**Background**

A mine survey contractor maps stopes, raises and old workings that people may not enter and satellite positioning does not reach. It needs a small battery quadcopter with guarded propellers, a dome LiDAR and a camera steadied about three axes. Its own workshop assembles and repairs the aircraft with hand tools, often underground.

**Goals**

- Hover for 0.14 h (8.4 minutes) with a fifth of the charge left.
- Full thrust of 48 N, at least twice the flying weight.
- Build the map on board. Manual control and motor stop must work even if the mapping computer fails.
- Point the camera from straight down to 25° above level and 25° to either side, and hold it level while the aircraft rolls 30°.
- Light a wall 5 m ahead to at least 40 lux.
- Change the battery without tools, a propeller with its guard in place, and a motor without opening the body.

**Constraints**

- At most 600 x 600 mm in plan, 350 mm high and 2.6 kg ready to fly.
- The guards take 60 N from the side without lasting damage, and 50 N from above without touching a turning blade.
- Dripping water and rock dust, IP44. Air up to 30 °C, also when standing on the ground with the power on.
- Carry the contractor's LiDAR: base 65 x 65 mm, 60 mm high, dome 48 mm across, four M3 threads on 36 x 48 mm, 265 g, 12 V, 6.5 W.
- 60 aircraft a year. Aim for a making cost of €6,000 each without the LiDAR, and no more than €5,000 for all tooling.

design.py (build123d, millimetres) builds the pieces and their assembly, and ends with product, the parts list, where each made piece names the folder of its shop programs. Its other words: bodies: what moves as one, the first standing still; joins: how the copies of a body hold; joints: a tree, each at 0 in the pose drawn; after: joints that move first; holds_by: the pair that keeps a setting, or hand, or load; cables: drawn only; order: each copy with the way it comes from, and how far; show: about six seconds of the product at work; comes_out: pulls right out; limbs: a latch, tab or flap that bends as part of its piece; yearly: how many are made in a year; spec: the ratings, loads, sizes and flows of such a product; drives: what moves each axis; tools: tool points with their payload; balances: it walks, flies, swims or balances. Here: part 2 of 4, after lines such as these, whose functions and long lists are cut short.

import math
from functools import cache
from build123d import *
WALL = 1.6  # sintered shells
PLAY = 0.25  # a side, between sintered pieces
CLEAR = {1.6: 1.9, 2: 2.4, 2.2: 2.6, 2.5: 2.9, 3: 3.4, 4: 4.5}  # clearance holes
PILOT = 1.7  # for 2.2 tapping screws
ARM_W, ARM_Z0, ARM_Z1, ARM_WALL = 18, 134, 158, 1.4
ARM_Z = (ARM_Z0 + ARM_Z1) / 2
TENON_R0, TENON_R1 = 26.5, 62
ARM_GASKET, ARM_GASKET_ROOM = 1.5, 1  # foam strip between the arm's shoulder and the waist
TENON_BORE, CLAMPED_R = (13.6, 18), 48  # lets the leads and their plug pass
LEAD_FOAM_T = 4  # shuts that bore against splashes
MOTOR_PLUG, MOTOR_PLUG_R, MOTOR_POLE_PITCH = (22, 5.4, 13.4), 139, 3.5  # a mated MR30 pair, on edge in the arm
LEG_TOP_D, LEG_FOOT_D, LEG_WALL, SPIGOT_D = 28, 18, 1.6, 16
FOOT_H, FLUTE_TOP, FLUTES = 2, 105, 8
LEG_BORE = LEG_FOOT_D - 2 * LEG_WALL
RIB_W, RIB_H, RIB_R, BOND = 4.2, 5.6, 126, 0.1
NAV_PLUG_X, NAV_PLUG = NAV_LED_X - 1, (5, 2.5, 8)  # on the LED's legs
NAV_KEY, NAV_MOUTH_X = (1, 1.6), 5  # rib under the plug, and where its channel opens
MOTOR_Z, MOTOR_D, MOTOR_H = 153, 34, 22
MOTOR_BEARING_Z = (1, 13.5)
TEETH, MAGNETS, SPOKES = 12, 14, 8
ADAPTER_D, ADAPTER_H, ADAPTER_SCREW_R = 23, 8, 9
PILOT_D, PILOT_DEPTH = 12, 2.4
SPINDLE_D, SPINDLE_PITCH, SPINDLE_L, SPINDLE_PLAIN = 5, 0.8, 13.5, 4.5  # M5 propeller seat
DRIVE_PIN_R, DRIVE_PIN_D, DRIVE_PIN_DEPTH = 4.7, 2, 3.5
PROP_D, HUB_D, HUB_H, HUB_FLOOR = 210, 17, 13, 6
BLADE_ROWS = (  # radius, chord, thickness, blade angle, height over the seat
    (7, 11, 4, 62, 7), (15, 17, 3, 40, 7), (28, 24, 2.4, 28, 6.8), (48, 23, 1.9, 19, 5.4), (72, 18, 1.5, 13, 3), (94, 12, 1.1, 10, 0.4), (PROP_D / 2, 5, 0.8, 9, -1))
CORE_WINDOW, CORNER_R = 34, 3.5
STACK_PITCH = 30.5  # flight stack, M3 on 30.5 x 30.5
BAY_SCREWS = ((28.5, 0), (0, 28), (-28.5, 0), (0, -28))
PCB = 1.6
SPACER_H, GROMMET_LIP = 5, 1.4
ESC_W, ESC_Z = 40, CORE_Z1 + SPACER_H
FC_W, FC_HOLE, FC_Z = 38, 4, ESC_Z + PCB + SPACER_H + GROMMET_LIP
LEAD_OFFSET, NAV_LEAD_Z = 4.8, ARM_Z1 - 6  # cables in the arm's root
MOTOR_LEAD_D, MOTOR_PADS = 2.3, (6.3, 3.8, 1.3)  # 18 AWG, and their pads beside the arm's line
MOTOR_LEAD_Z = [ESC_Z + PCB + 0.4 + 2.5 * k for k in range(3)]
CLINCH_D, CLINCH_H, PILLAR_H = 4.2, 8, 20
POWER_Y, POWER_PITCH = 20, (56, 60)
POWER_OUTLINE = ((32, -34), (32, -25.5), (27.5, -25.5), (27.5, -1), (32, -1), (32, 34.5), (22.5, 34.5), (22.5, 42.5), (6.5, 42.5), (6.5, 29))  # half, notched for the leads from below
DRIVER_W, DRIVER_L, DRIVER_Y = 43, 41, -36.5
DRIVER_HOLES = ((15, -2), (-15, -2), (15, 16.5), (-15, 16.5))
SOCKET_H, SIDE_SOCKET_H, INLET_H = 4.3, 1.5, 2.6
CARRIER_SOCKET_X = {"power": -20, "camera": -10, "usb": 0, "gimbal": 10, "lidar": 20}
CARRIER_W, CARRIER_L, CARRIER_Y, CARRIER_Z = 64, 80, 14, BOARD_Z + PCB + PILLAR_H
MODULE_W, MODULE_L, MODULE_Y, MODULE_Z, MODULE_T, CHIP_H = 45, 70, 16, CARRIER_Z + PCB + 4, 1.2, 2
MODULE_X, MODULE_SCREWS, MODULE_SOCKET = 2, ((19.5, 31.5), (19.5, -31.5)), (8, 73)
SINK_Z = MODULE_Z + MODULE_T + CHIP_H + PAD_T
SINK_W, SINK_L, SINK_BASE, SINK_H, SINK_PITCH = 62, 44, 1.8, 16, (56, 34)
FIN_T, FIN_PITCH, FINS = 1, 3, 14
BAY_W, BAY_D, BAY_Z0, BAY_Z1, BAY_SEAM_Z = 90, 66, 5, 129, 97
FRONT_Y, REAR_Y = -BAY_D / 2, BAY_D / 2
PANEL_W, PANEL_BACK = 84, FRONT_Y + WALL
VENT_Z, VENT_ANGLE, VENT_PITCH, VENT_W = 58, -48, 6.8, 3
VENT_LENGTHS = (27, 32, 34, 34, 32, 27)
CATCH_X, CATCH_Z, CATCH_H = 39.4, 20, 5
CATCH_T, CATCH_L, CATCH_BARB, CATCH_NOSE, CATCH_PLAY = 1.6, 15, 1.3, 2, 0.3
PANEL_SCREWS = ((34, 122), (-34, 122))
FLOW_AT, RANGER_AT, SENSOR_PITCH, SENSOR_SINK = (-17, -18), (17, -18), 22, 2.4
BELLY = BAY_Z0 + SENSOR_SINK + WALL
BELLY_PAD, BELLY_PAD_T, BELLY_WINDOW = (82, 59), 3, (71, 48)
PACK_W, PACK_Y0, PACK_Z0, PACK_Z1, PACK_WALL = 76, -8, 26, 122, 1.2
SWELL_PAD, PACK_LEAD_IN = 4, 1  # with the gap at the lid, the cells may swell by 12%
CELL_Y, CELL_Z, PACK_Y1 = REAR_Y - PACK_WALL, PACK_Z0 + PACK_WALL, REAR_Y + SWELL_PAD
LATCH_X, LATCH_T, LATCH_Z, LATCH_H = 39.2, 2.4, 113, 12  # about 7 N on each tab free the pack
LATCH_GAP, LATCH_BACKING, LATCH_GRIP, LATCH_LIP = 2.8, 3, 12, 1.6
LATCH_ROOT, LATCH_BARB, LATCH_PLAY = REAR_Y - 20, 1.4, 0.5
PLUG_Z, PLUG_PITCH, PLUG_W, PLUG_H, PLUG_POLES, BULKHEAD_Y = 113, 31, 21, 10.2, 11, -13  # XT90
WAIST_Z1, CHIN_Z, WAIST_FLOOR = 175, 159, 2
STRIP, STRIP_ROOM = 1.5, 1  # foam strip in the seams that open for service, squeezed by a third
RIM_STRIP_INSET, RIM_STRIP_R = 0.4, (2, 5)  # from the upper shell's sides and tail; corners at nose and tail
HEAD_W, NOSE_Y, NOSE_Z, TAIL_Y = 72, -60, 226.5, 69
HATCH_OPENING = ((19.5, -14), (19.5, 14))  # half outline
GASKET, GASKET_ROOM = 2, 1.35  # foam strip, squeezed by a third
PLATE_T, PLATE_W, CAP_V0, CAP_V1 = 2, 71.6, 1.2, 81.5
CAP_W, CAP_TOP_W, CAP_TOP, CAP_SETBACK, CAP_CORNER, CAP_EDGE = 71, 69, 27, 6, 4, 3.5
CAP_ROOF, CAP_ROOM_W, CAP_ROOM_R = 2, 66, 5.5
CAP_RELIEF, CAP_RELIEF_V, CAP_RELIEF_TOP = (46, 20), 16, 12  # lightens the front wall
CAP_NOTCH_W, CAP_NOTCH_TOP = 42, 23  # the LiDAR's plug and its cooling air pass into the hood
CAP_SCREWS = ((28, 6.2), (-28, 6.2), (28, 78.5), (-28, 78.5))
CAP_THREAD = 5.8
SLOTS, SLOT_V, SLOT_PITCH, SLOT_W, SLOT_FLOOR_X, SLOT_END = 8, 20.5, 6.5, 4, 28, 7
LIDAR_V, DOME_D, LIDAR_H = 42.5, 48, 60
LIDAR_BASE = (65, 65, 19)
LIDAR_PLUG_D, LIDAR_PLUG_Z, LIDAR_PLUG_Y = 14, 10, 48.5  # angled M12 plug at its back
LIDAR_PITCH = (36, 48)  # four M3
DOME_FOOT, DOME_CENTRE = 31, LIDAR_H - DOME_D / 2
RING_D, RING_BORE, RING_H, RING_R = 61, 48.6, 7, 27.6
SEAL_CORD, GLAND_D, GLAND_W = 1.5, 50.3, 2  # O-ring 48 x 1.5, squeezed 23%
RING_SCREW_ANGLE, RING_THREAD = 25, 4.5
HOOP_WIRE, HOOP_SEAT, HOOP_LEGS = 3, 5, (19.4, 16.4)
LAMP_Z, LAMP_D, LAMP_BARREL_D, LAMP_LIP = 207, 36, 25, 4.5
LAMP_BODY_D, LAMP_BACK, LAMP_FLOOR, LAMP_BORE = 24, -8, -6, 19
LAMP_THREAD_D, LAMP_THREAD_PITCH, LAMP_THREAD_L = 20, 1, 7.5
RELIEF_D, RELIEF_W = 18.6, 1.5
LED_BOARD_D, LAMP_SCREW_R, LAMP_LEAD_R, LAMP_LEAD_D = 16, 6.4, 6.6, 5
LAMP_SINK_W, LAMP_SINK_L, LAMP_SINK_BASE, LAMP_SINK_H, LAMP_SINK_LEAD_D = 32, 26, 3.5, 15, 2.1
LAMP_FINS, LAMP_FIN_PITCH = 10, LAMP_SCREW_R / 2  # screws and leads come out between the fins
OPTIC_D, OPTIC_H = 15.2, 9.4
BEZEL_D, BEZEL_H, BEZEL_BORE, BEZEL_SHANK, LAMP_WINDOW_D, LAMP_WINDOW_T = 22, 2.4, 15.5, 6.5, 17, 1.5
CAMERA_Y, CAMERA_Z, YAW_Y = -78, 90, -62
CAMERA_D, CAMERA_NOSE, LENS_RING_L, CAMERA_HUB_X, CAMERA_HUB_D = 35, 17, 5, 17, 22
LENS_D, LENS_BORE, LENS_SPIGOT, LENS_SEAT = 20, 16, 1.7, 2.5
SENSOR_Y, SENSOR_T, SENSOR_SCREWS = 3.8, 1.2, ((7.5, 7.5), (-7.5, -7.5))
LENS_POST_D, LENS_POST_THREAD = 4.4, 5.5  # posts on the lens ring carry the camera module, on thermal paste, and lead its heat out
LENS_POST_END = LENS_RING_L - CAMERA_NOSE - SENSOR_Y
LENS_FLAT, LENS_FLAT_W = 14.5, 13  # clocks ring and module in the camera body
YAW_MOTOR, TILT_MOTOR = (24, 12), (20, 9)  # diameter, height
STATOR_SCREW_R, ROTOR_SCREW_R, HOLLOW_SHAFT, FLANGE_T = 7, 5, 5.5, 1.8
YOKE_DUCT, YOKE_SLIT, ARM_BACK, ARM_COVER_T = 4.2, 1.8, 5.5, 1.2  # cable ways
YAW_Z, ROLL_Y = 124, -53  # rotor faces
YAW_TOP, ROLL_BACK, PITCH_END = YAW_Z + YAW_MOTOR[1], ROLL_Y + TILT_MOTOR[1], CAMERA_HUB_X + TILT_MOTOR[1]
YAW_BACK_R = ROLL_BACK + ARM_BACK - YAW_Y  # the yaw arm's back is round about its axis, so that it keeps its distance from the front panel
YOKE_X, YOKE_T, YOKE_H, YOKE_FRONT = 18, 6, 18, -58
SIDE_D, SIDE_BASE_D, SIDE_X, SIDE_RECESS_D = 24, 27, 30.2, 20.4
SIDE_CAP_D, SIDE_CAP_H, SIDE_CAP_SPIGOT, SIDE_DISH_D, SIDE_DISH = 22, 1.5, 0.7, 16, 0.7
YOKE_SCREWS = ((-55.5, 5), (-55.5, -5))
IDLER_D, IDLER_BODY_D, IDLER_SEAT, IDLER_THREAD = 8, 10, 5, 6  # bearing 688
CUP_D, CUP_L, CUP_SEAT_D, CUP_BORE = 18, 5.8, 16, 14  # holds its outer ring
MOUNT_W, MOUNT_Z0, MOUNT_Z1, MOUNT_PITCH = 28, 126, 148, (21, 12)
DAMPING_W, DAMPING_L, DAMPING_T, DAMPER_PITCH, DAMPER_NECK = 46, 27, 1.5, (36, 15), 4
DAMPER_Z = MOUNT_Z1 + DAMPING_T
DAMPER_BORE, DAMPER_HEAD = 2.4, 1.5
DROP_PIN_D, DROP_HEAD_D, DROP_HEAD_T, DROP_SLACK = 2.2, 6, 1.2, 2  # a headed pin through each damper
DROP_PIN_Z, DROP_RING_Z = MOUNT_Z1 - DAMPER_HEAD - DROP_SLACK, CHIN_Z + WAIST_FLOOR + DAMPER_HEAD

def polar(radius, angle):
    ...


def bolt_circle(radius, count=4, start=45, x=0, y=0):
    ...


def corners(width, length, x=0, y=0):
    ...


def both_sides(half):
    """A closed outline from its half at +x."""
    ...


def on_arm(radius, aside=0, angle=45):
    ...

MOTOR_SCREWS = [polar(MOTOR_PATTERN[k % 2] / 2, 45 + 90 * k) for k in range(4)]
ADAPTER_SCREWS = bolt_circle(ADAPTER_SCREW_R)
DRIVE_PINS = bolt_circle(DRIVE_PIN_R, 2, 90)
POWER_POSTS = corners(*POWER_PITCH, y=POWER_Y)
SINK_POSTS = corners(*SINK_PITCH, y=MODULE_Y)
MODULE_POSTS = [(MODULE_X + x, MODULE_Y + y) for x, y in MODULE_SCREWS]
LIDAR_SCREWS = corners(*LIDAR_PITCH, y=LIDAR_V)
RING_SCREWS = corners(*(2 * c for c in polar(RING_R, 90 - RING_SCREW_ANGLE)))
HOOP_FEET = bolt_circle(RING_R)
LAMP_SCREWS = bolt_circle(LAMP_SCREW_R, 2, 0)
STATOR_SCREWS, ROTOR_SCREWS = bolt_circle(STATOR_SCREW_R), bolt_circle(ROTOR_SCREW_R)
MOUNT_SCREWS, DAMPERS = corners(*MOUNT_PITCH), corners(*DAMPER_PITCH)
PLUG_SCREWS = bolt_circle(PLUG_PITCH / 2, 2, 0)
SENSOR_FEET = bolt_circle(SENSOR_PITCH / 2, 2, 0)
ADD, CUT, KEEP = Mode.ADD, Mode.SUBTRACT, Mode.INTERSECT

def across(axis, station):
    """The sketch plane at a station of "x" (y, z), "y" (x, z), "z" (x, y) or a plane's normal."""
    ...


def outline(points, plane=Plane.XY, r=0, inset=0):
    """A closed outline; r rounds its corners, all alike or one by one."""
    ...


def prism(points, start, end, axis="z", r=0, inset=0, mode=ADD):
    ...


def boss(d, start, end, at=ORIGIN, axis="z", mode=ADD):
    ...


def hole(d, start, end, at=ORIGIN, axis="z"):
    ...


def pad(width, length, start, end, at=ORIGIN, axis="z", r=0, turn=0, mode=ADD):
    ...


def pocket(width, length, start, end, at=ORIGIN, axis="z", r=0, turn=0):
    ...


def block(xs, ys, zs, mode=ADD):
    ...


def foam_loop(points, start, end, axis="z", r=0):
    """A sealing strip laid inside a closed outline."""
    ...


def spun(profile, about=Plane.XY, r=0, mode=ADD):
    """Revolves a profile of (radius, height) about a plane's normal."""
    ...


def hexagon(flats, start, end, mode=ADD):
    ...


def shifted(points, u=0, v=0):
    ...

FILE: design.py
@cache
def make_battery_bay():
    side, half, roof = BAY_W / 2 - WALL, PANEL_W / 2, BAY_Z1 - WALL
    pack_side, pack_middle = PACK_W / 2 + PLAY, (PACK_Z0 + PACK_Z1) / 2
    leaf, barb, low, high = CATCH_T / 2, -CATCH_T / 2 - CATCH_BARB, CATCH_Z - CATCH_H / 2, CATCH_Z + CATCH_H / 2
    mouth = lambda y, flare: outline(corners(2 * (pack_side + flare), PACK_Z1 - PACK_Z0 + 2 * (PLAY + flare), y=pack_middle + PLAY), across("y", y), 2 + flare)
    sensor_screws = shifted(SENSOR_FEET, *FLOW_AT) + shifted(SENSOR_FEET, *RANGER_AT)
    with BuildPart() as bay:
        pad(BAY_W, BAY_D, BAY_Z0, BAY_Z1, r=2.5)
        chamfer(bay.faces().sort_by(Axis.Z)[-1].edges() + bay.faces().sort_by(Axis.Z)[0].edges(), 0.8)
        pocket(2 * side, BAY_D - 2 * WALL - 1.4, BAY_Z0 + WALL, roof, [(0, 0.7)], r=1)
        block((-half, half), (FRONT_Y, PANEL_BACK), (BAY_Z0, BAY_Z1), CUT)
        block((-half + 1.4, half - 1.4), (PANEL_BACK, PANEL_BACK + 3), (BAY_Z0 + WALL, roof), CUT)
        pocket(2 * pack_side, PACK_Z1 - PACK_Z0 + 2 * PLAY, REAR_Y - 3, REAR_Y, [(0, pack_middle + PLAY)], "y", r=2)  # the pack slides in from behind
        loft([mouth(REAR_Y - PACK_LEAD_IN, 0), mouth(REAR_Y, PACK_LEAD_IN)], ruled=True, mode=CUT)
        pocket(2 * (LATCH_X + LATCH_T + PLAY), LATCH_H + 1, REAR_Y - 3, REAR_Y, [(0, LATCH_Z)], "y")
        for s in (1, -1):
            block((s * (PACK_W / 2 - 5), s * side), (PACK_Y0, REAR_Y - 1), (PACK_Z0 - WALL, PACK_Z0))  # rails
            block((s * (PACK_W / 2 - 3), s * side), (BULKHEAD_Y, REAR_Y - 1), (PACK_Z1 + 2 * PLAY, PACK_Z1 + 2 * PLAY + WALL))
            block((s * (PACK_W / 2 - 3), s * side), (BULKHEAD_Y, PACK_Y0 - PLAY), (LATCH_Z - LATCH_H - 1.2, PACK_Z1 + WALL))  # shuts the latch's channel
            for z in (PACK_Z0 + 8, LATCH_Z - LATCH_H):
                block((s * pack_side, s * side), (PACK_Y0 - 1, REAR_Y - 1), (z - 1.2, z))
            block((s * CATCH_X, s * half), (FRONT_Y, PANEL_BACK + 3), (low - 0.5, high + 0.5), CUT)  # room for the catch to give
            block((s * (CATCH_X - leaf - 1.8), s * side), (PANEL_BACK + 2.6, FRONT_Y + CATCH_L + 3), (low - 1.8, high + 1.8))  # a blind box round the catch shuts its slit
            block((s * (CATCH_X - leaf - 0.6), s * side), (PANEL_BACK + 2.6, FRONT_Y + CATCH_L), (low - 0.6, high + 0.6), CUT)
            prism([(s * (CATCH_X + x), FRONT_Y + y) for x, y in ((leaf, CATCH_L), (leaf, 0), (0.4 - leaf, 0), (barb, CATCH_NOSE - 0.5), (barb, CATCH_NOSE), (-leaf, CATCH_NOSE), (-leaf, CATCH_L))], low, high)
            block((s * (BAY_W / 2 - 0.4), s * BAY_W / 2), (FRONT_Y, REAR_Y), (BAY_SEAM_Z - 0.4, BAY_SEAM_Z + 0.4), CUT)
        block((-side, side), (BULKHEAD_Y, PACK_Y0 - PLAY), (PLUG_Z - 8, PLUG_Z + 7.5))  # bulkhead for the socket
        pocket(PLUG_W + 0.8, PLUG_H + 0.8, BULKHEAD_Y, PACK_Y0, [(0, PLUG_Z)], "y", r=1)
        hole(PILOT, BULKHEAD_Y, PACK_Y0, shifted(PLUG_SCREWS, v=PLUG_Z), "y")
        pocket(CORE_WINDOW, CORE_WINDOW, roof, BAY_Z1, r=CORNER_R)
        pad(6.8, 6.8, BAY_Z1 - 6.4, BAY_Z1, BAY_SCREWS, r=2)
        hole(4, BAY_Z1 - 6.4, BAY_Z1, BAY_SCREWS)
        for x, z in PANEL_SCREWS:
            pad(7, 10, PANEL_BACK, PANEL_BACK + 6, [(x, z + 1.5)], "y", r=2)
        hole(3.5, PANEL_BACK, PANEL_BACK + 6, PANEL_SCREWS, "y")
        pad(SENSOR_PITCH + 8, 9, BAY_Z0 + WALL, BELLY, [FLOW_AT, RANGER_AT], r=4)  # seats and windows of the belly sensors; their screws are sunk
        boss(12, BAY_Z0 + WALL, BELLY, [FLOW_AT])
        hole(9, BAY_Z0, BELLY, [FLOW_AT])
        pocket(15, 7, BAY_Z0, BELLY, [RANGER_AT], r=3.5)
        hole(CLEAR[2], BAY_Z0, BELLY, sensor_screws)
        hole(4.6, BAY_Z0, BAY_Z0 + SENSOR_SINK, sensor_screws)
    return bay.part


@cache
def make_belly_pad():
    """Rubber plinth that takes a hard landing."""
    with BuildPart() as plinth:
        pad(*BELLY_PAD, 0, BELLY_PAD_T, r=4)
        pocket(*BELLY_WINDOW, 0, BELLY_PAD_T, r=3)
    return plinth.part


@cache
def make_front_panel():
    half, middle = PANEL_W / 2 - PLAY, (BAY_Z0 + BAY_Z1) / 2
    edge, ledge, notch = CATCH_X - CATCH_T / 2 - CATCH_PLAY, FRONT_Y + CATCH_NOSE + CATCH_PLAY, (CATCH_Z - CATCH_H / 2 - 0.5, CATCH_Z + CATCH_H / 2 + 0.5)
    with BuildPart() as panel:
        pad(2 * half, BAY_Z1 - BAY_Z0 - PLAY, FRONT_Y, PANEL_BACK, [(0, middle - PLAY / 2)], "y", r=1)
        chamfer(panel.faces().sort_by(Axis.Y)[0].edges(), 0.4)
        for k, length in enumerate(VENT_LENGTHS):
            x, z = polar((k - (len(VENT_LENGTHS) - 1) / 2) * VENT_PITCH, VENT_ANGLE + 90)
            pocket(length, VENT_W, FRONT_Y, PANEL_BACK, [(x, VENT_Z + z)], "y", r=VENT_W / 2, turn=VENT_ANGLE)
        for s in (1, -1):  # the bay's catches show in these recesses
            block((s * (CATCH_X - 5), s * edge), (PANEL_BACK, ledge + WALL), (CATCH_Z - 5.5, CATCH_Z + 5.5))
            block((s * (CATCH_X - 3.4), s * half), (FRONT_Y, FRONT_Y + 0.6), (CATCH_Z - 4, CATCH_Z + 4), CUT)
            block((s * (CATCH_X - 3.4), s * half), (FRONT_Y, ledge), notch, CUT)
        hole(CLEAR[2.5], FRONT_Y, PANEL_BACK, PANEL_SCREWS, "y")
    return panel.part


@cache
def make_pack_case():
    """Hard case of the battery, with a squeeze latch on each side whose lip the fingers pull on."""
    middle, height = [(0, (PACK_Z0 + PACK_Z1) / 2)], PACK_Z1 - PACK_Z0
    outer, catch, recess, tip = LATCH_X + LATCH_T, REAR_Y - WALL - LATCH_PLAY, LATCH_X - LATCH_GAP, REAR_Y + LATCH_GRIP
    low, high = LATCH_Z - LATCH_H / 2, LATCH_Z + LATCH_H / 2
    with BuildPart() as case:
        pad(PACK_W, height, PACK_Y0 + PACK_WALL, PACK_Y1, middle, "y", r=2.2)
        chamfer(case.faces().sort_by(Axis.Y)[-1].edges(), 0.5)
        pocket(PACK_W - 2 * PACK_WALL, height - 2 * PACK_WALL, PACK_Y0, PACK_Y1 - PACK_WALL, middle, "y", r=1)
        for s in (1, -1):
            block((s * (recess - LATCH_BACKING), s * (PACK_W / 2 - 0.8)), (LATCH_ROOT - 12, PACK_Y1 - 0.6), (low - 1.5, PACK_Z1 - 0.8))  # backs the latch's root
            block((s * recess, s * PACK_W / 2), (LATCH_ROOT, PACK_Y1), (low - 0.3, high + 0.3), CUT)
            prism([(s * x, y) for x, y in ((recess, LATCH_ROOT - 7), (outer, LATCH_ROOT - 2), (outer, catch - 5), (outer + LATCH_BARB, catch - 0.8), (outer + LATCH_BARB, catch), (outer, catch),
                                          (outer, tip - 2.5), (outer + LATCH_LIP, tip - 1.8), (outer + LATCH_LIP, tip), (LATCH_X, tip), (LATCH_X, LATCH_ROOT), (recess, LATCH_ROOT))], low, high)
    return case.part

@cache
def make_pack_lid():
    """Bonded into the case; the plug stands in its window."""
    middle, height = [(0, (PACK_Z0 + PACK_Z1) / 2)], PACK_Z1 - PACK_Z0
    with BuildPart() as lid:
        pad(PACK_W, height, PACK_Y0, PACK_Y0 + PACK_WALL, middle, "y", r=2.2)
        chamfer(lid.faces().sort_by(Axis.Y)[0].edges(), PACK_LEAD_IN)
        pad(PACK_W - 2 * PACK_WALL - 0.4, 14, PACK_Y0 + PACK_WALL, PACK_Y0 + PACK_WALL + 2, [(0, PACK_Z1 - PACK_WALL - 7.2)], "y", r=1)
        pocket(PLUG_W + 2 * BOND, PLUG_H + 2 * BOND, PACK_Y0, PACK_Y0 + PACK_WALL + 2, [(0, PLUG_Z)], "y", r=1)
    return lid.part


# ---------------------------------------------------------------- LiDAR cap and guard, in the seam's frame
def cap_section(width, front, w):
    return outline(both_sides(((width / 2, front), (width / 2, CAP_V1))), Plane.XY.offset(w), CAP_CORNER)


@cache
def cap_body():
    with BuildPart() as body:
        loft([cap_section(CAP_W, CAP_V0 + 0.8, PLATE_T), cap_section(CAP_TOP_W, CAP_V0 + 0.8 + CAP_SETBACK, CAP_TOP)], ruled=True)
        fillet(body.faces().sort_by(Axis.Z)[-1].edges(), CAP_EDGE)
    return body.part


@cache
def make_top_cap():
    """The fan draws air in by these slotted shoulders, over the LiDAR's base and into the hood."""
    under = CAP_TOP - CAP_ROOF
    slots = [(SLOT_V + k * SLOT_PITCH, SLOT_END + CAP_TOP / 2) for k in range(SLOTS)]
    with BuildPart() as cap:
        add(cap_body())
        pocket(CAP_ROOM_W, CAP_ROOM_W, PLATE_T, under, [(0, LIDAR_V)], r=CAP_ROOM_R)
        pocket(*CAP_RELIEF, PLATE_T, CAP_RELIEF_TOP, [(0, CAP_RELIEF_V)], r=CAP_ROOM_R)
        pocket(CAP_NOTCH_W, 2 * CAP_NOTCH_TOP, LIDAR_V + CAP_ROOM_W / 2, CAP_V1, axis="y", r=CAP_ROOM_R)
        hole(RING_BORE, under, CAP_TOP, [(0, LIDAR_V)])
        hole(CLEAR[2], under, CAP_TOP, shifted(RING_SCREWS, v=LIDAR_V))
        hole(2.5, PLATE_T, PLATE_T + CAP_THREAD, CAP_SCREWS)
        hole(2.05, PLATE_T, PLATE_T + CAP_THREAD + 1, CAP_SCREWS)
        for s in (1, -1):
            pocket(SLOT_W, CAP_TOP, s * SLOT_FLOOR_X, s * CAP_W / 2, slots, "x", r=SLOT_W / 2)
    return cap.part


@cache
def make_lidar_plate():
    with BuildPart() as plate:
        prism(both_sides(((PLATE_W / 2, CAP_V0), (PLATE_W / 2, CAP_V1))), 0, PLATE_T, r=CAP_CORNER)
        for width, length in ((58, 38), (26, 60)):  # lightening
            pocket(width, length, 0, PLATE_T, [(0, LIDAR_V)], r=4)
        hole(CLEAR[3], 0, PLATE_T, LIDAR_SCREWS)
        hole(CLEAR[2.5], 0, PLATE_T, CAP_SCREWS)
    return plate.part


def ring_profile():
    """Outside and bore, from the top down."""
    inner, outer = RING_BORE / 2, RING_D / 2
    return [(outer - 0.6, RING_H), (outer, RING_H - 0.6), (outer, 0)], [(inner + 0.4, RING_H), (inner, RING_H - 0.4), (inner, 0)]


@cache
def make_guard_ring():
    outside, bore = ring_profile()
    with BuildPart() as ring:
        spun([*outside, *reversed(bore)])
        hole(GLAND_D, 0, GLAND_W)
        hole(HOOP_WIRE + 0.1, RING_H - HOOP_SEAT, RING_H, HOOP_FEET)
        hole(2, 0, RING_THREAD, RING_SCREWS)
        hole(1.6, 0, RING_THREAD + 0.8, RING_SCREWS)
    return ring.part


def hoop(leg):
    with BuildPart() as wire:
        with BuildLine(Plane.XZ):
            Line((RING_R, 0), (RING_R, leg))
            CenterArc((0, leg), RING_R, 0, 180)
            Line((-RING_R, leg), (-RING_R, 0))
        with BuildSketch(), Locations((RING_R, 0)):
            Circle(HOOP_WIRE / 2)
        sweep()
    return wire.part


@cache
def make_outer_hoop():
    return hoop(HOOP_LEGS[0])


@cache
def make_inner_hoop():
    return hoop(HOOP_LEGS[1])


# ---------------------------------------------------------------- headlamp
def lamp_housing_profile():
    """The front from the lip to the rim, and the back from the floor to the rim."""
    rim, barrel, body = LAMP_D / 2, LAMP_BARREL_D / 2, LAMP_BODY_D / 2
    return [(barrel - 0.5, LAMP_LIP), (barrel, LAMP_LIP - 0.5), (barrel, 2), (rim - 1.5, 2), (rim, 1), (rim, 0)], [(body - 0.5, LAMP_BACK), (body, LAMP_BACK + 0.5), (body, 0)]


@cache
def make_lamp_housing():
    front, rear = lamp_housing_profile()
    with BuildPart() as housing:
        spun([(0, LAMP_LIP), *front, *reversed(rear), (0, LAMP_BACK)])
        hole(LAMP_BORE, LAMP_FLOOR, LAMP_LIP)
        hole(LAMP_THREAD_D, LAMP_LIP - LAMP_THREAD_L, LAMP_LIP)
        hole(CLEAR[2], LAMP_BACK, LAMP_FLOOR, LAMP_SCREWS)
        hole(LAMP_LEAD_D, LAMP_BACK, LAMP_FLOOR, [(0, -LAMP_LEAD_R)])
    return housing.part


def bezel_profile():
    """The rim and the window's seat from the front, and the threaded shank from the back."""
    rim, thread, seat = BEZEL_D / 2, LAMP_THREAD_D / 2, LAMP_WINDOW_D / 2 + 0.1
    return ([(rim - 0.7, BEZEL_H), (rim, BEZEL_H - 0.7), (rim, 0)], [(seat, BEZEL_H), (seat, BEZEL_H - LAMP_WINDOW_T), (BEZEL_BORE / 2, BEZEL_H - LAMP_WINDOW_T), (BEZEL_BORE / 2, -BEZEL_SHANK)],
            [(thread - 0.7, -BEZEL_SHANK), (thread, -BEZEL_SHANK + 0.7), (thread, 0)])


@cache
def make_lamp_bezel():
    rim, bore, stem = bezel_profile()
    with BuildPart() as bezel:
        spun([*rim, *reversed(stem), *reversed(bore)])
        spun([(RELIEF_D / 2, -RELIEF_W), (BEZEL_D / 2, -RELIEF_W), (BEZEL_D / 2, 0), (RELIEF_D / 2, 0)], mode=CUT)
    return bezel.part


@cache
def make_lamp_window():
    with BuildPart() as window:
        boss(LAMP_WINDOW_D, 0, LAMP_WINDOW_T)
    return window.part


# ---------------------------------------------------------------- gimbal
@cache
def make_damping_plate():
    with BuildPart() as plate:
        pad(DAMPING_W, DAMPING_L, 0, DAMPING_T, r=5)
        pocket(10, 19, 0, DAMPING_T, r=4)
        hole(DAMPER_NECK, 0, DAMPING_T, DAMPERS)
        hole(CLEAR[2.2], 0, DAMPING_T, MOUNT_SCREWS)
    return plate.part


@cache
def make_gimbal_mount():
    """Shrouds the yaw motor; about the yaw axis."""
    half, floor = MOUNT_W / 2, YAW_TOP + FLANGE_T
    plan = both_sides(((9, -half), (half, -9), (half, 9), (9, half)))
    with BuildPart() as mount:
        prism(plan, YAW_TOP - 3, MOUNT_Z1, r=2)
        boss(MOUNT_W - 0.6, MOUNT_Z0, YAW_TOP - 3)
        hole(YAW_MOTOR[0] + 1, MOUNT_Z0, YAW_TOP)
        prism(plan, floor, MOUNT_Z1, r=2, inset=1.4, mode=CUT)
        boss(5.4, floor, MOUNT_Z1, MOUNT_SCREWS)
        hole(PILOT, MOUNT_Z1 - 6.5, MOUNT_Z1, MOUNT_SCREWS)
        hole(CLEAR[1.6], YAW_TOP, floor, STATOR_SCREWS)
        pocket(HOLLOW_SHAFT + 0.6, 14, YAW_TOP, floor, [(0, 2.5)], r=HOLLOW_SHAFT)
    return mount.part


@cache
def make_yaw_arm():
    """Hangs from the yaw rotor and carries the roll motor; about the yaw axis."""
    seat, axis = ROLL_BACK - YAW_Y, [(0, CAMERA_Z)]
    back, under, step, shell = seat + ARM_BACK, CAMERA_Z + 20.5, CAMERA_Z + 24.5, TILT_MOTOR[0] + 3.6
    with BuildPart() as arm:
        boss(YAW_MOTOR[0], YAW_Z - FLANGE_T, YAW_Z)
        prism([(-8, step), (-8, YAW_Z - FLANGE_T), (back, YAW_Z - FLANGE_T), (back, step)], -7, 7, "x", r=(0, 0, 5, 0))
        prism([(-7.5, under), (-7.5, step), (back, step), (back, CAMERA_Z), (seat - 3, CAMERA_Z), (seat - 3, under)], -9, 9, "x", r=(0.8, 0.8, 0, 0, 0, 2))
        boss(shell, ROLL_Y - YAW_Y + 1, back, axis, "y")
        hole(TILT_MOTOR[0] + 0.8, ROLL_Y - YAW_Y, seat, axis, "y")
        prism([(-6, under), (-6, YAW_Z - FLANGE_T), (8, YAW_Z - FLANGE_T), (12, YAW_Z - FLANGE_T - 1.5), (back - 4, YAW_Z - FLANGE_T - 1.5), (back - 1.5, YAW_Z - 6), (back - 1.5, under)],
              -5.6, 5.6, "x", mode=CUT)  # cable way
        block((-5.6, 5.6), (seat + FLANGE_T, back), (CAMERA_Z, step - 1), CUT)
        hole(shell - 3, seat + FLANGE_T, back, axis, "y")
        hole(HOLLOW_SHAFT + 0.6, YAW_Z - FLANGE_T, YAW_Z)
        hole(CLEAR[1.6], YAW_Z - FLANGE_T, YAW_Z, ROTOR_SCREWS)
        pocket(HOLLOW_SHAFT + 0.6, 14, seat, seat + FLANGE_T, [(0, CAMERA_Z + 2.5)], "y", r=HOLLOW_SHAFT)
        hole(CLEAR[1.6], seat, seat + FLANGE_T, shifted(STATOR_SCREWS, v=CAMERA_Z), "y")
        spun([(YAW_BACK_R, CAMERA_Z - shell), (2 * YAW_BACK_R, CAMERA_Z - shell), (2 * YAW_BACK_R, step), (YAW_BACK_R, step)], mode=CUT)  # seat of the cover
    return arm.part


@cache
def make_yaw_arm_cover():
    """Shuts the cable way and the back of the roll motor."""
    top, yaw_axis = 24.5, [(0, -YAW_BACK_R)]
    with BuildPart() as cover:
        boss(TILT_MOTOR[0] + 3.6, -ARM_BACK, ARM_BACK, axis="y")
        block((-9, 9), (-ARM_BACK, ARM_BACK), (0, top))
        boss(2 * (YAW_BACK_R + ARM_COVER_T), -top, top - PLAY, yaw_axis, mode=KEEP)
        hole(2 * YAW_BACK_R, -top, top, yaw_axis)
    return cover.part


def side_housing(s):
    """One arm of the yoke with its round housing, at +x or -x; about the camera's centre."""
    outward, back = Plane((0, 0, 0), (0, 1, 0), (s, 0, 0)), ROLL_Y - CAMERA_Y
    step = YOKE_X + YOKE_T
    prism([(s * YOKE_X, 0), (s * step, 0), (s * step, back), (s * YOKE_X, back)], -YOKE_H / 2, YOKE_H / 2, r=(0, 0, 0.6, 0))
    spun([(0, YOKE_X), (SIDE_BASE_D / 2, YOKE_X), (SIDE_BASE_D / 2, step + 1), (SIDE_D / 2, step + 1), (SIDE_D / 2, SIDE_X), (0, SIDE_X)], outward, (0, 0, 1, 0, 0.6, 0))
    hole(TILT_MOTOR[0] + 0.8, YOKE_X, PITCH_END, axis=outward)
    hole(SIDE_RECESS_D, PITCH_END + FLANGE_T, SIDE_X, axis=outward)


@cache
def make_yoke():
    """Cross bar on the roll rotor, and the arm that holds the pitch motor."""
    front, back = YOKE_FRONT - CAMERA_Y, ROLL_Y - CAMERA_Y
    duct = YOKE_DUCT / 2
    with BuildPart() as yoke:
        prism([(YOKE_X + 2, 8), (SIDE_X, 8), (SIDE_X, 15), (YOKE_X + YOKE_T, back), (YOKE_X + 2, back)], -duct - 1.3, duct + 1.3, r=(0, 0, 4, 0, 0))  # cable duct
        block((-YOKE_X, YOKE_X + 1), (front, back), (-YOKE_H / 2, YOKE_H / 2))
        boss(TILT_MOTOR[0], front, back, axis="y")
        side_housing(1)
        hole(2 * ROTOR_SCREW_R + 3.6, front, back - FLANGE_T, axis="y")
        hole(CLEAR[1.6], front, back, ROTOR_SCREWS, "y")
        hole(HOLLOW_SHAFT, front, back, axis="y")
        block((0, YOKE_X - 1), (front, back - FLANGE_T), (-duct, duct), CUT)
        prism([(YOKE_X - 2, front + 1), (22, front + 0.5), (26.2, 14), (PITCH_END + 1.2, 11.5), (PITCH_END + 1.2, 8), (SIDE_X - 0.9, 8), (SIDE_X - 0.9, 14.6), (23.3, back - 1.3), (YOKE_X - 2, back - 1.3)],
              -duct, duct, mode=CUT)
        prism([(SIDE_X - 1.5, 8), (SIDE_X + 1, 8), (SIDE_X + 1, back), (22.5, back), (22.5, back - 2), (SIDE_X - 1.5, 14)], -YOKE_SLIT / 2, YOKE_SLIT / 2, mode=CUT)  # the cables are laid in by this slit
        pocket(14, HOLLOW_SHAFT + 0.6, PITCH_END, PITCH_END + FLANGE_T, [(2.5, 0)], "x", r=HOLLOW_SHAFT)
        hole(CLEAR[1.6], PITCH_END, PITCH_END + FLANGE_T, STATOR_SCREWS, "x")
        hole(PILOT, -YOKE_X, -YOKE_X + 7.5, shifted(YOKE_SCREWS, -CAMERA_Y), "x")
        pad(2.6, 4, -YOKE_X - 2, -YOKE_X, [((front + back) / 2, 0)], "x")  # key for the idler arm
    return yoke.part


@cache
def make_idler_arm():
    front, back = YOKE_FRONT - CAMERA_Y, ROLL_Y - CAMERA_Y
    with BuildPart() as arm:
        side_housing(-1)
        boss(IDLER_BODY_D + 3, -PITCH_END, -PITCH_END + 3, axis="x")
        hole(IDLER_BODY_D + 0.6, -PITCH_END, -PITCH_END + 3, axis="x")  # the pin finds the motor's axis before its screw is tightened
        hole(CLEAR[3] + 0.2, -PITCH_END - FLANGE_T, -PITCH_END, axis="x")
        hole(CLEAR[2.2], -YOKE_X - YOKE_T, -YOKE_X, shifted(YOKE_SCREWS, -CAMERA_Y), "x")
        pocket(3, 4.4, -YOKE_X - 2.4, -YOKE_X, [((front + back) / 2, 0)], "x")
    return arm.part


def idler_profile():
    """From the tip down."""
    body, seat, shoulder = IDLER_BODY_D / 2, IDLER_D / 2 - 0.005, PITCH_END - CAMERA_HUB_X
    return [(seat - 0.4, shoulder + IDLER_SEAT), (seat, shoulder + IDLER_SEAT - 0.4), (seat, shoulder), (body, shoulder), (body, 0.3), (body - 0.3, 0)]


def cup_profile():
    """Outside and bore, from the mouth."""
    rim, seat = CUP_D / 2 - BOND, CUP_SEAT_D / 2 - 0.006
    return [(rim - 0.2, 0), (rim, 0.2), (rim, CUP_L)], [(seat + 0.3, 0), (seat, 0.3), (seat, IDLER_SEAT), (CUP_BORE / 2, IDLER_SEAT), (CUP_BORE / 2, CUP_L)]


@cache
def make_bearing_cup():
    """Gives the 688 bearing a bored seat, 16 N7, in the sintered camera body."""
    outside, bore = cup_profile()
    with BuildPart() as cup:
        spun([*outside, *reversed(bore)])
    return cup.part


@cache
def make_idler_pin():
    """Stub axle of the pitch bearing."""
    outside = idler_profile()
    with BuildPart() as pin:
        spun([(0, outside[0][1]), *outside, (0, 0)])
        hole(3, 0, IDLER_THREAD)
        hole(2.5, 0, IDLER_THREAD + 1.5)
    return pin.part


def side_cap_profile():
    """Inner side and outer side, each from the axis outward."""
    rim, spigot = SIDE_CAP_D / 2, SIDE_RECESS_D / 2 - 0.1
    return [(spigot, -SIDE_CAP_SPIGOT), (spigot, 0), (rim, 0)], [(rim - 0.8, SIDE_CAP_H), (rim, SIDE_CAP_H - 0.8)]


@cache
def make_side_cap():
    inner, outer = side_cap_profile()
    with BuildPart() as cap:
        spun([(0, -SIDE_CAP_SPIGOT), *inner, *reversed(outer), (0, SIDE_CAP_H)])
        hole(SIDE_DISH_D, SIDE_CAP_H - SIDE_DISH, SIDE_CAP_H)
    return cap.part


@cache
def make_camera_body():
    """A barrel with a ball for its back, so that it pitches close under the yaw arm."""
    radius, mouth, flange = CAMERA_D / 2, LENS_RING_L - CAMERA_NOSE, CAMERA_HUB_X - FLANGE_T
    seat = -CAMERA_HUB_X + CUP_L
    with BuildPart() as body:
        Sphere(radius, rotation=(90, 90, 0))
        boss(CAMERA_D, mouth, 0, axis="y")
        block((-radius, radius), (-radius, mouth), (-radius, radius), CUT)
        boss(CAMERA_HUB_D, -CAMERA_HUB_X, CAMERA_HUB_X, axis="x")
        Sphere(radius - WALL, rotation=(90, 90, 0), mode=CUT)
        hole(CAMERA_D - 2 * WALL, mouth, 0, axis="y")
        block((-CAMERA_HUB_X, CAMERA_HUB_X), (mouth, radius), (-radius, radius), KEEP)
        boss(16, flange, CAMERA_HUB_X, axis="x")
        boss(CUP_D + 2, -CAMERA_HUB_X, seat + 1, axis="x")  # seat of the bearing cup
        hole(CUP_D, -CAMERA_HUB_X, seat, axis="x")
        hole(CUP_BORE, seat, flange, axis="x")
        hole(HOLLOW_SHAFT, flange, CAMERA_HUB_X, axis="x")
        hole(CLEAR[1.6], flange, CAMERA_HUB_X, ROTOR_SCREWS, "x")
        block((-LENS_FLAT_W / 2, LENS_FLAT_W / 2), (mouth, mouth + LENS_SPIGOT), (LENS_FLAT + BOND, radius - WALL + BOND))
    return body.part


def lens_ring_profile():
    """Outside and bore from the front, then the spigot from the back."""
    rim, spigot, seat, front = CAMERA_D / 2, CAMERA_D / 2 - WALL - 0.1, LENS_D / 2 + 0.1, LENS_RING_L
    return ([(12.8, front), (13.4, front - 1), (rim - 1, front - 1), (rim, front - 2.5), (rim, 0)],
            [(11.4, front), (seat, front - 1), (seat, front - LENS_SEAT), (LENS_BORE / 2, front - LENS_SEAT), (LENS_BORE / 2, -LENS_SPIGOT)],
            [(spigot - 0.3, -LENS_SPIGOT), (spigot, -LENS_SPIGOT + 0.3), (spigot, 0)])


@cache
def make_lens_ring():
    face, seat, spigot = lens_ring_profile()
    with BuildPart() as ring:
        spun([*face, *reversed(spigot), *reversed(seat)])
        block((-LENS_FLAT_W / 2, LENS_FLAT_W / 2), (LENS_FLAT, CAMERA_D / 2), (-LENS_SPIGOT, 0), CUT)
        boss(LENS_POST_D, LENS_POST_END, -LENS_SPIGOT, SENSOR_SCREWS)
        hole(2, LENS_POST_END, LENS_POST_END + LENS_POST_THREAD, SENSOR_SCREWS)
        hole(1.6, LENS_POST_END, LENS_POST_END + LENS_POST_THREAD + 1, SENSOR_SCREWS)
    return ring.part


# ---------------------------------------------------------------- cooler and boards
def sink_section(span=SINK_W, base=SINK_BASE, height=SINK_H, count=FINS, pitch=FIN_PITCH):
    fins = [((k - (count - 1) / 2) * pitch, FIN_T) for k in range(count)]
    points = [(-span / 2, base), (-span / 2, 0), (span / 2, 0), (span / 2, base)]
    for x, width in reversed(fins):
        points += [(x + width / 2, base), (x + width / 2, height), (x - width / 2, height), (x - width / 2, base)]
    return points


@cache
def make_heat_sink():
    with BuildPart() as sink:
        prism(sink_section(), -SINK_L / 2, SINK_L / 2, "y")
        hole(CLEAR[2.5], 0, SINK_BASE, corners(*SINK_PITCH))
    return sink.part


def lamp_sink_section():
    return sink_section(LAMP_SINK_W, LAMP_SINK_BASE, LAMP_SINK_H, LAMP_FINS, LAMP_FIN_PITCH)


@cache
def make_lamp_heat_sink():
    """On the back of the lamp housing; its upright fins face the air that leaves the computer's heat sink."""
    with BuildPart() as sink:
        prism(lamp_sink_section(), -LAMP_SINK_L / 2, LAMP_SINK_L / 2, "y")
        hole(2, 0, LAMP_SINK_BASE, LAMP_SCREWS)
        hole(LAMP_SINK_LEAD_D, 0, LAMP_SINK_BASE, [(0, LAMP_LEAD_R)])
    return sink.part


@cache
def make_power_board():
    with BuildPart() as board:
        prism(both_sides(POWER_OUTLINE), 0, PCB, r=1.5)
        hole(3.2, 0, PCB, corners(*POWER_PITCH))
    return board.part


@cache
def make_flight_controller():
    with BuildPart() as board:
        pad(FC_W, FC_W, 0, PCB, r=3)
        hole(FC_HOLE, 0, PCB, corners(STACK_PITCH, STACK_PITCH))
    return board.part


@cache
def make_gimbal_board():
    with BuildPart() as board:
        pad(DRIVER_W, DRIVER_L, 0, PCB, r=3)
        hole(3.2, 0, PCB, DRIVER_HOLES)
    return board.part


# ---------------------------------------------------------------- standard parts
CAP_HEADS = {1.6: (3, 1.5), 2: (3.8, 1.5), 2.5: (4.5, 2), 3: (5.5, 2.5), 4: (7, 3)}  # head, key
BUTTON_HEADS = {2.5: (4.7, 1.4, 1.5), 3: (5.7, 1.65, 2)}  # head, height, key
PITCHES = {1.6: 0.35, 2: 0.4, 2.5: 0.45, 3: 0.5, 4: 0.7, 5: 0.8}


def shank(d, length):
    return [(0, -length), (0.38 * d, -length), (d / 2, -length + 0.12 * d), (d / 2, 0)]


@cache
def make_cap_screw(d, length):
    head, key = CAP_HEADS[d]
    with BuildPart() as screw:
        spun([*shank(d, length), (head / 2, 0), (head / 2, 0.9 * d), (head / 2 - 0.08 * d, d), (0, d)])
        hexagon(key, 0.45 * d, d, CUT)
    return screw.part


@cache
def make_button_screw(d, length):
    head, height, key = BUTTON_HEADS[d]
    with BuildPart() as screw:
        spun([*shank(d, length), (head / 2, 0), (head / 2, 0.45 * height), (0.22 * head, height), (0, height)], r=(0, 0, 0, 0, 0, 0.6, 0, 0))
        hexagon(key, 0.4 * height, height, CUT)
    return screw.part


@cache
def make_tapping_screw(length):
    with BuildPart() as screw:
        spun([(0, -length), (0.2, -length), (1.1, -length + 1.76), (1.1, 0), (2.1, 0), (2.1, 1.06), (1.4, 1.83), (0, 1.83)])
        for turn in (0, 90):
            pocket(2.2, 0.5, 0.85, 1.83, turn=turn)
    return screw.part


@cache
def make_o_ring(bore, cord):
    with BuildPart() as ring:
        Torus((bore + cord) / 2, cord / 2)
    return ring.part


@cache
def make_sleeve(outside, bore, start, end):
    """Inserts, spacers, washers and bearing rings."""
    with BuildPart() as sleeve:
        boss(outside, start, end)
        hole(bore, start, end)
    return sleeve.part


def make_insert(d, length):
    return make_sleeve(d + 1, d, -length, 0)


@cache
def make_lock_nut(d, flats, hex_height, height):
    with BuildPart() as nut:
        hexagon(flats, 0, hex_height)
        spun([(0, hex_height), (0.47 * flats, hex_height), (0.4 * flats, height), (0, height)])
        hole(d, 0, height)
    return nut.part


@cache
def make_dowel():
    with BuildPart() as pin:
        boss(DRIVE_PIN_D, 0, 6)
        chamfer(pin.edges().filter_by(GeomType.CIRCLE), 0.2)
    return pin.part


@cache
def make_pillar():
    with BuildPart() as pillar:
        hexagon(5, 0, PILLAR_H)
        boss(3, -6, 0)
        hole(3, PILLAR_H - 7, PILLAR_H)
    return pillar.part


@cache
def make_led():
    with BuildPart() as led:
        spun([(0, 0), (1.9, 0), (1.9, 1), (1.5, 1), (1.5, 5.16), (0, 5.16)], r=(0, 0, 0, 0, 1.4, 0))
        pad(0.5, 0.5, -4, 0, bolt_circle(1.25, 2, 0))
    return led.part


@cache
def make_lamp_plug():
    width, height, length = NAV_PLUG
    with BuildPart() as plug:
        pad(width, height, 0, length)
        pad(*NAV_KEY, 0, length, [(0, (height + NAV_KEY[1]) / 2)])
        pocket(0.46, 0.5, 0, 4, bolt_circle(1.25, 2, 0))  # spring contacts
    return plug.part


@cache
def make_foot():
    rim, stem = LEG_FOOT_D / 2 - 0.2, LEG_BORE / 2 - 0.2
    with BuildPart() as foot:
        spun([(0, 0), (rim, 0), (rim, FOOT_H), (stem, FOOT_H), (stem, FOOT_H + 6), (5, FOOT_H + 6), (5, FOOT_H), (0, FOOT_H)], r=(0, 1, 0, 0, 0, 0, 0, 0))
        for z in (FOOT_H + 1.5, FOOT_H + 4):  # barbs, 0.8 over the leg's bore
            spun([(stem, z), (LEG_BORE / 2 + 0.4, z), (stem, z + 1.8)])
    return foot.part


@cache
def make_damper():
    """Hollow silicone ball between the damping plate and the chin."""
    neck, bore, gap = DAMPER_NECK / 2, DAMPER_BORE / 2, CHIN_Z - DAMPER_Z
    top, low = gap + WAIST_FLOOR, -DAMPING_T - DAMPER_HEAD
    with BuildPart() as damper:
        spun([(bore, low), (neck, low), (2.8, -DAMPING_T), (neck, -DAMPING_T), (neck, 0), (3.4, 0), (3.4, 1), (2.6, 1.4), (4.6, gap / 2), (2.6, gap - 1.4), (3.4, gap - 1), (3.4, gap),
              (neck, gap), (neck, top), (2.8, top), (neck, top + DAMPER_HEAD), (bore, top + DAMPER_HEAD), (bore, gap - 2), (3.2, gap / 2), (bore, 2)], r=(0,) * 8 + (3,) + (0,) * 9 + (2, 0))
    return damper.part


@cache
def make_drop_pin():
    """Fills the damper's necks, so that they cannot fold; its head and its ring are wider than the holes of plate and chin."""
    shank, groove, seat = DROP_PIN_D / 2, DROP_PIN_D / 2 - 0.3, DROP_RING_Z - DROP_PIN_Z
    with BuildPart() as pin:
        spun([(0, -DROP_HEAD_T), (DROP_HEAD_D / 2, -DROP_HEAD_T), (DROP_HEAD_D / 2, 0), (shank, 0), (shank, seat), (groove, seat), (groove, seat + DROP_HEAD_T), (shank, seat + DROP_HEAD_T),
              (0.5, seat + DROP_HEAD_T + 1), (0, seat + DROP_HEAD_T + 1)])
    return pin.part


@cache
def make_drop_ring():
    with BuildPart() as ring:
        boss(DROP_HEAD_D, 0, DROP_HEAD_T)
        hole(DROP_PIN_D - 0.6, 0, DROP_HEAD_T)
        pocket(DROP_HEAD_D / 2, 1.2, 0, DROP_HEAD_T, [(DROP_HEAD_D / 4, 0)])
    return ring.part


@cache
def make_grommet(neck, panel, bore):
    with BuildPart() as grommet:
        boss(neck, 0, panel)
        boss(neck + 2, -GROMMET_LIP, 0)
        boss(neck + 2, panel, panel + GROMMET_LIP)
        hole(bore, -GROMMET_LIP, panel + GROMMET_LIP)
    return grommet.part


# ---------------------------------------------------------------- bought drives, insides
@cache
def make_motor_stator():
    lower, upper = MOTOR_BEARING_Z
    with BuildPart() as stator:
        for turn in (45, -45):
            pad(27, 6.5, 0, 3.6, r=2, turn=turn)
        block((-15, 0), (-2.5, 2.5), (0, 3.6))
        boss(12, 0, upper + 4)
        boss(15, 7, 15)
        for k in range(TEETH):
            angle = 360 * k / TEETH
            prism([on_arm(r, s, angle) for r, s in ((7, -1), (12.8, -1), (12.8, -2.7), (13.7, -2.7), (14, 0), (13.7, 2.7), (12.8, 2.7), (12.8, 1), (7, 1))], 7, 15)
        hole(9, 0, lower + 4)
        hole(9, upper, upper + 4)
        hole(7.6, 0, upper)
        hole(3, 0, 3.6, MOTOR_SCREWS)
    return stator.part


@cache
def make_motor_winding():
    with BuildPart() as winding:
        for k in range(TEETH):
            tooth = Plane.YZ.rotated((0, 0, 360 * k / TEETH))
            pad(4, 11, 8.2, 12.6, [(0, 11)], tooth, r=1.6)
            pocket(2, 8, 8.2, 12.6, [(0, 11)], tooth)
        spun([(7, 5), (9, 5), (9, 6), (7, 6)])
    return winding.part

@cache
def make_motor_bell():
    rim, shoulder = MOTOR_D / 2, MOTOR_BEARING_Z[1] + 4
    with BuildPart() as bell:
        spun([(0, -0.8), (2, -0.8), (2, -0.05), (1.6, -0.05), (1.6, 0.6), (2, 0.6), (2, shoulder), (2.8, shoulder), (2.8, shoulder + 0.5), (rim - 2, shoulder + 0.5), (rim - 1.1, shoulder - 1), (rim - 1.1, 5.5), (rim, 5.5),
              (rim, MOTOR_H - 2), (rim - 1.2, MOTOR_H - 0.8), (ADAPTER_D / 2, MOTOR_H), (PILOT_D / 2 - 0.03, MOTOR_H), (PILOT_D / 2 - 0.03, MOTOR_H + 2), (0, MOTOR_H + 2)])
        for k in range(SPOKES):
            angle = 360 * (k + 0.5) / SPOKES
            prism([polar(r, angle + a) for r, a in ((12.4, -10), (19, -15), (19, 15), (12.4, 10))], shoulder + 0.2, MOTOR_H, mode=CUT)
        for k in range(MAGNETS):
            angle = 360 * k / MAGNETS
            pad(1.8, 5.4, 7, 15, [polar(15.2, angle)], turn=angle)
        hole(2, MOTOR_H - 4, MOTOR_H, ADAPTER_SCREWS)
    return bell.part


@cache
def make_shaft_clip():
    with BuildPart() as clip:
        boss(7, 0, 0.6)
        hole(3.2, 0, 0.6)
        pocket(4, 2.7, 0, 0.6, [(2, 0)])
    return clip.part


def propeller(hand):
    """Two twisted blades along x; hand 1 lifts when it turns anticlockwise, seen from above."""
    with BuildPart() as prop:
        for turn in (0, 180):
            sections = []
            for radius, chord, thick, angle, height in BLADE_ROWS:
                with BuildSketch(Plane.YZ.rotated((0, 0, turn)).offset(radius)) as section, Locations((0, height)):
                    Ellipse(chord / 2, thick / 2, rotation=hand * angle)
                sections.append(section.sketch)
            loft(sections)
        spun([(0, 0), (HUB_D / 2, 0), (HUB_D / 2, HUB_H - 4), (HUB_D / 2 - 0.8, HUB_H), (0, HUB_H)])
        hole(13.4, HUB_FLOOR, HUB_H + 1)
        hole(SPINDLE_D + 0.1, 0, HUB_FLOOR)
        hole(DRIVE_PIN_D + 0.1, 0, 3, DRIVE_PINS)
    return prop.part


@cache
def make_propeller_ccw():
    return propeller(1)


@cache
def make_propeller_cw():
    return propeller(-1)


@cache
def make_gimbal_stator(d, height):
    bore = HOLLOW_SHAFT / 2 + 0.65
    with BuildPart() as stator:
        spun([(bore, 0), (d / 2, 0), (d / 2, 3), (d / 2 - 2.2, 3), (d / 2 - 2.2, height - 3.3), (bore, height - 3.3)])
        hole(1.6, 0, 2.9, STATOR_SCREWS)
    return stator.part


@cache
def make_gimbal_rotor(d, height):
    bore = HOLLOW_SHAFT / 2
    with BuildPart() as rotor:
        spun([(bore, 0.5), (bore + 0.6, 0.5), (bore + 0.6, height - 3.2), (d / 2 - 1.9, height - 3.2), (d / 2 - 1.9, 3.3), (d / 2, 3.3), (d / 2, height - 0.4), (d / 2 - 0.4, height), (bore, height)])
        hole(1.6, height - 2.9, height, ROTOR_SCREWS)
    return rotor.part


@cache
def make_lidar_body():
    width, length, height = LIDAR_BASE
    with BuildPart() as body:
        pad(width, length, 0, height, r=5)
        boss(DOME_D, height, DOME_FOOT)
        hole(10.1, height, DOME_FOOT)
        boss(LIDAR_PLUG_D - 2, length / 2, length / 2 + 4, [(0, LIDAR_PLUG_Z)], "y")
        boss(LIDAR_PLUG_D, length / 2 + 4, LIDAR_PLUG_Y, [(0, LIDAR_PLUG_Z)], "y")
        hole(3, 0, 5.5, corners(*LIDAR_PITCH))
    return body.part


@cache
def make_lidar_dome():
    with BuildPart() as dome:
        for d, mode in ((DOME_D, ADD), (DOME_D - 3, CUT)):
            with BuildSketch(Plane.XZ) as half:
                with BuildLine():
                    Polyline((0, DOME_CENTRE + d / 2), (0, DOME_FOOT), (d / 2, DOME_FOOT), (d / 2, DOME_CENTRE))
                    CenterArc((0, DOME_CENTRE), d / 2, 0, 90)
                make_face()
            revolve(half.sketch, Axis.Z, mode=mode)
    return dome.part


@cache
def make_lidar_scanner():
    """Turning head with the sending and the receiving lens."""
    with BuildPart() as scanner:
        boss(10, LIDAR_BASE[2], DOME_FOOT + 0.5)
        spun([(0, DOME_FOOT + 0.5), (17, DOME_FOOT + 0.5), (17, DOME_CENTRE + 6), (9, DOME_CENTRE + 17), (0, DOME_CENTRE + 17)], r=(0, 0, 8, 5, 0))
        for angle in (-85, -10):
            boss(13, 8, 19.5, axis=Plane((0, 0, DOME_CENTRE + 1), z_dir=(*polar(1, angle), 0.3)))
    return scanner.part


@cache
def make_camera_module():
    with BuildPart() as module:
        pad(20, 20, SENSOR_Y, SENSOR_Y + SENSOR_T, axis="y", r=2)
        hole(CLEAR[2.2], SENSOR_Y, SENSOR_Y + SENSOR_T, SENSOR_SCREWS, "y")
        boss(14, -2, SENSOR_Y, axis="y")
        boss(12, -9, -2, axis="y")  # lens on M12 x 0.5
        boss(14, -13.2, -9, axis="y")
        hole(9, -13.2, -12.4, axis="y")
        block((6, 9.5), (-1.8, SENSOR_Y), (-3, 3))
    return module.part


@cache
def make_cover_lens():
    """A dome of even thickness: its faces are concentric, so it leaves the camera's focus alone."""
    rim, edge, height, thick = LENS_D / 2, 1, 2.6, 1.2
    outer = (rim ** 2 + (height - edge) ** 2) / (2 * (height - edge))
    land = math.sqrt((outer - thick) ** 2 - (outer - height) ** 2)
    with BuildPart() as lens:
        with BuildSketch(Plane.XZ):
            with BuildLine():
                Line((0, height), (0, height - thick))
                TangentArc((0, height - thick), (land, 0), tangent=(1, 0))
                Polyline((land, 0), (rim, 0), (rim, edge))
                TangentArc((0, height), (rim, edge), tangent=(1, 0))
            make_face()
        revolve(axis=Axis.Z)
    return lens.part


@cache
def make_headlamp_led():
    with BuildPart() as led:
        boss(LED_BOARD_D, 0, PCB)
        pocket(5, CLEAR[2], 0, PCB, bolt_circle(LAMP_SCREW_R + 1.3, 2, 0), r=CLEAR[2])
        pocket(3, 4, 0, PCB, [(0, -LAMP_LEAD_R - 0.8)], r=1)
        pad(5, 5, PCB, PCB + 0.7)
        spun([(0, PCB + 0.7), (2.2, PCB + 0.7), (2.2, PCB + 3), (0, PCB + 3)], r=(0, 0, 2.1, 0))
    return led.part


@cache
def make_lamp_optic():
    with BuildPart() as optic:
        spun([(0, 0), (4, 0), (4.3, 2), (OPTIC_D / 2, OPTIC_H - 1.4), (OPTIC_D / 2, OPTIC_H), (0, OPTIC_H)])
        pocket(5.2, 5.2, 0, 3.4)
    return optic.part


@cache
def make_motor_plug():
    length, width, height = MOTOR_PLUG
    with BuildPart() as plug:
        pad(width, height, -length / 2, length / 2, [(0, height / 2)], "x", r=1.5)
    return plug.part


@cache
def make_lead_foam():
    """As it sits in the arm's root, squeezed round the leads."""
    span = CLAMPED_R - LEAD_FOAM_T, CLAMPED_R
    with BuildPart() as foam:
        pad(*TENON_BORE, *span, [(0, ARM_Z)], "x", r=1.5)
        hole(MOTOR_LEAD_D, *span, [(LEAD_OFFSET, z) for z in MOTOR_LEAD_Z], "x")
        hole(1.6, *span, [(-LEAD_OFFSET, NAV_LEAD_Z)], "x")
    return foam.part


@cache
def make_speed_controller():
    with BuildPart() as esc:
        pad(ESC_W, ESC_W, 0, PCB, r=3)
        hole(3.2, 0, PCB, corners(STACK_PITCH, STACK_PITCH))
        for angle in range(0, 360, 90):
            pad(5, 2, PCB, PCB + 0.1, [on_arm(ESC_W / 2 - 4, aside, angle) for aside in MOTOR_PADS], turn=angle)  # pads of its motor leads
            pad(3.3, 3.3, -1, 0, [on_arm(r, s, angle) for r in (13.5, 17.5) for s in (-4.5, 0, 4.5)], turn=angle)  # its six transistors
            pad(5, 5, PCB, PCB + 1, [on_arm(7, -4, angle)], turn=angle)
        pad(4.2, 8, PCB, PCB + 2 * SIDE_SOCKET_H, [(ESC_W / 2 - 2.6, -LEAD_OFFSET)])  # socket of the signal harness
    return esc.part


@cache
def make_capacitor():
    with BuildPart() as capacitor:
        spun([(0, -14), (5, -14), (5, 0), (0, 0)], r=(0, 0.8, 0.5, 0))
    return capacitor.part


@cache
def make_carrier():
    with BuildPart() as carrier:
        pad(CARRIER_W, CARRIER_L, 0, PCB, [(0, CARRIER_Y)], r=3)
        hole(3.2, 0, PCB, POWER_POSTS)
        edge, (width, length) = MODULE_X - MODULE_W / 2, MODULE_SOCKET  # the module's long edge goes into the socket
        pad(width, length, PCB, MODULE_Z - CARRIER_Z, [(edge - 0.2, MODULE_Y)])
        pad(width / 2, length, PCB, MODULE_Z - CARRIER_Z + 2.5, [(edge - 0.2 - width / 4, MODULE_Y)])
        boss(4.4, PCB, MODULE_Z - CARRIER_Z, MODULE_POSTS)
        hole(2, PCB, MODULE_Z - CARRIER_Z, MODULE_POSTS)
        boss(4.6, PCB, SINK_Z - CARRIER_Z, SINK_POSTS)
        hole(2.5, SINK_Z - CARRIER_Z - 6, SINK_Z - CARRIER_Z, SINK_POSTS)
        pad(22, 42, -3.5, 0, [(0, CARRIER_Y + 8)])  # solid-state drive, M.2 2242
        pad(7, 4, PCB, PCB + 4, [(x, CARRIER_Y - CARRIER_L / 2 + 3) for x in CARRIER_SOCKET_X.values()])  # sockets
        pad(4, 7, PCB, PCB + 4, bolt_circle(CARRIER_W / 2 - 3, 2, 0, y=MODULE_Y))
    return carrier.part


@cache
def make_computer_module():
    with BuildPart() as module:
        pad(MODULE_W, MODULE_L, 0, MODULE_T, r=1)
        pad(24, 24, MODULE_T, MODULE_T + CHIP_H)
        pad(14, 10, MODULE_T, MODULE_T + 1, corners(17, 40))
        hole(2.3, 0, MODULE_T, MODULE_SCREWS)
    return module.part


@cache
def make_slab(width, length, thick, r=0):
    """Cells, pads, films and meshes."""
    with BuildPart() as slab:
        pad(width, length, 0, thick, r=r)
    return slab.part


@cache
def make_hatch_gasket():
    with BuildPart() as gasket:
        for inset, mode in ((-GASKET, ADD), (0, CUT)):
            prism(both_sides(HATCH_OPENING), 0, GASKET, r=3, inset=inset, mode=mode)
    return gasket.part


@cache
def make_arm_gasket():
    with BuildPart() as gasket:
        for grown, mode in ((ARM_GASKET, ADD), (0, CUT)):
            pad(ARM_W + 2 * grown, ARM_Z1 - ARM_Z0 + 2 * grown, TENON_R1 - ARM_GASKET, TENON_R1, [(0, ARM_Z)], "x", r=1.5 + grown, mode=mode)
    return gasket.part


@cache
def make_waist_gasket():
    """In the waist's rim, under the upper shell's wall."""
    side, floor, (nose, tail) = HEAD_W / 2 - RIM_STRIP_INSET, WAIST_Z1 - STRIP_ROOM, RIM_STRIP_R
    with BuildPart() as gasket:
        foam_loop(both_sides(((side, NOSE_Y), (side, TAIL_Y - RIM_STRIP_INSET))), floor, floor + STRIP, r=(nose, tail, tail, nose))
    return gasket.part
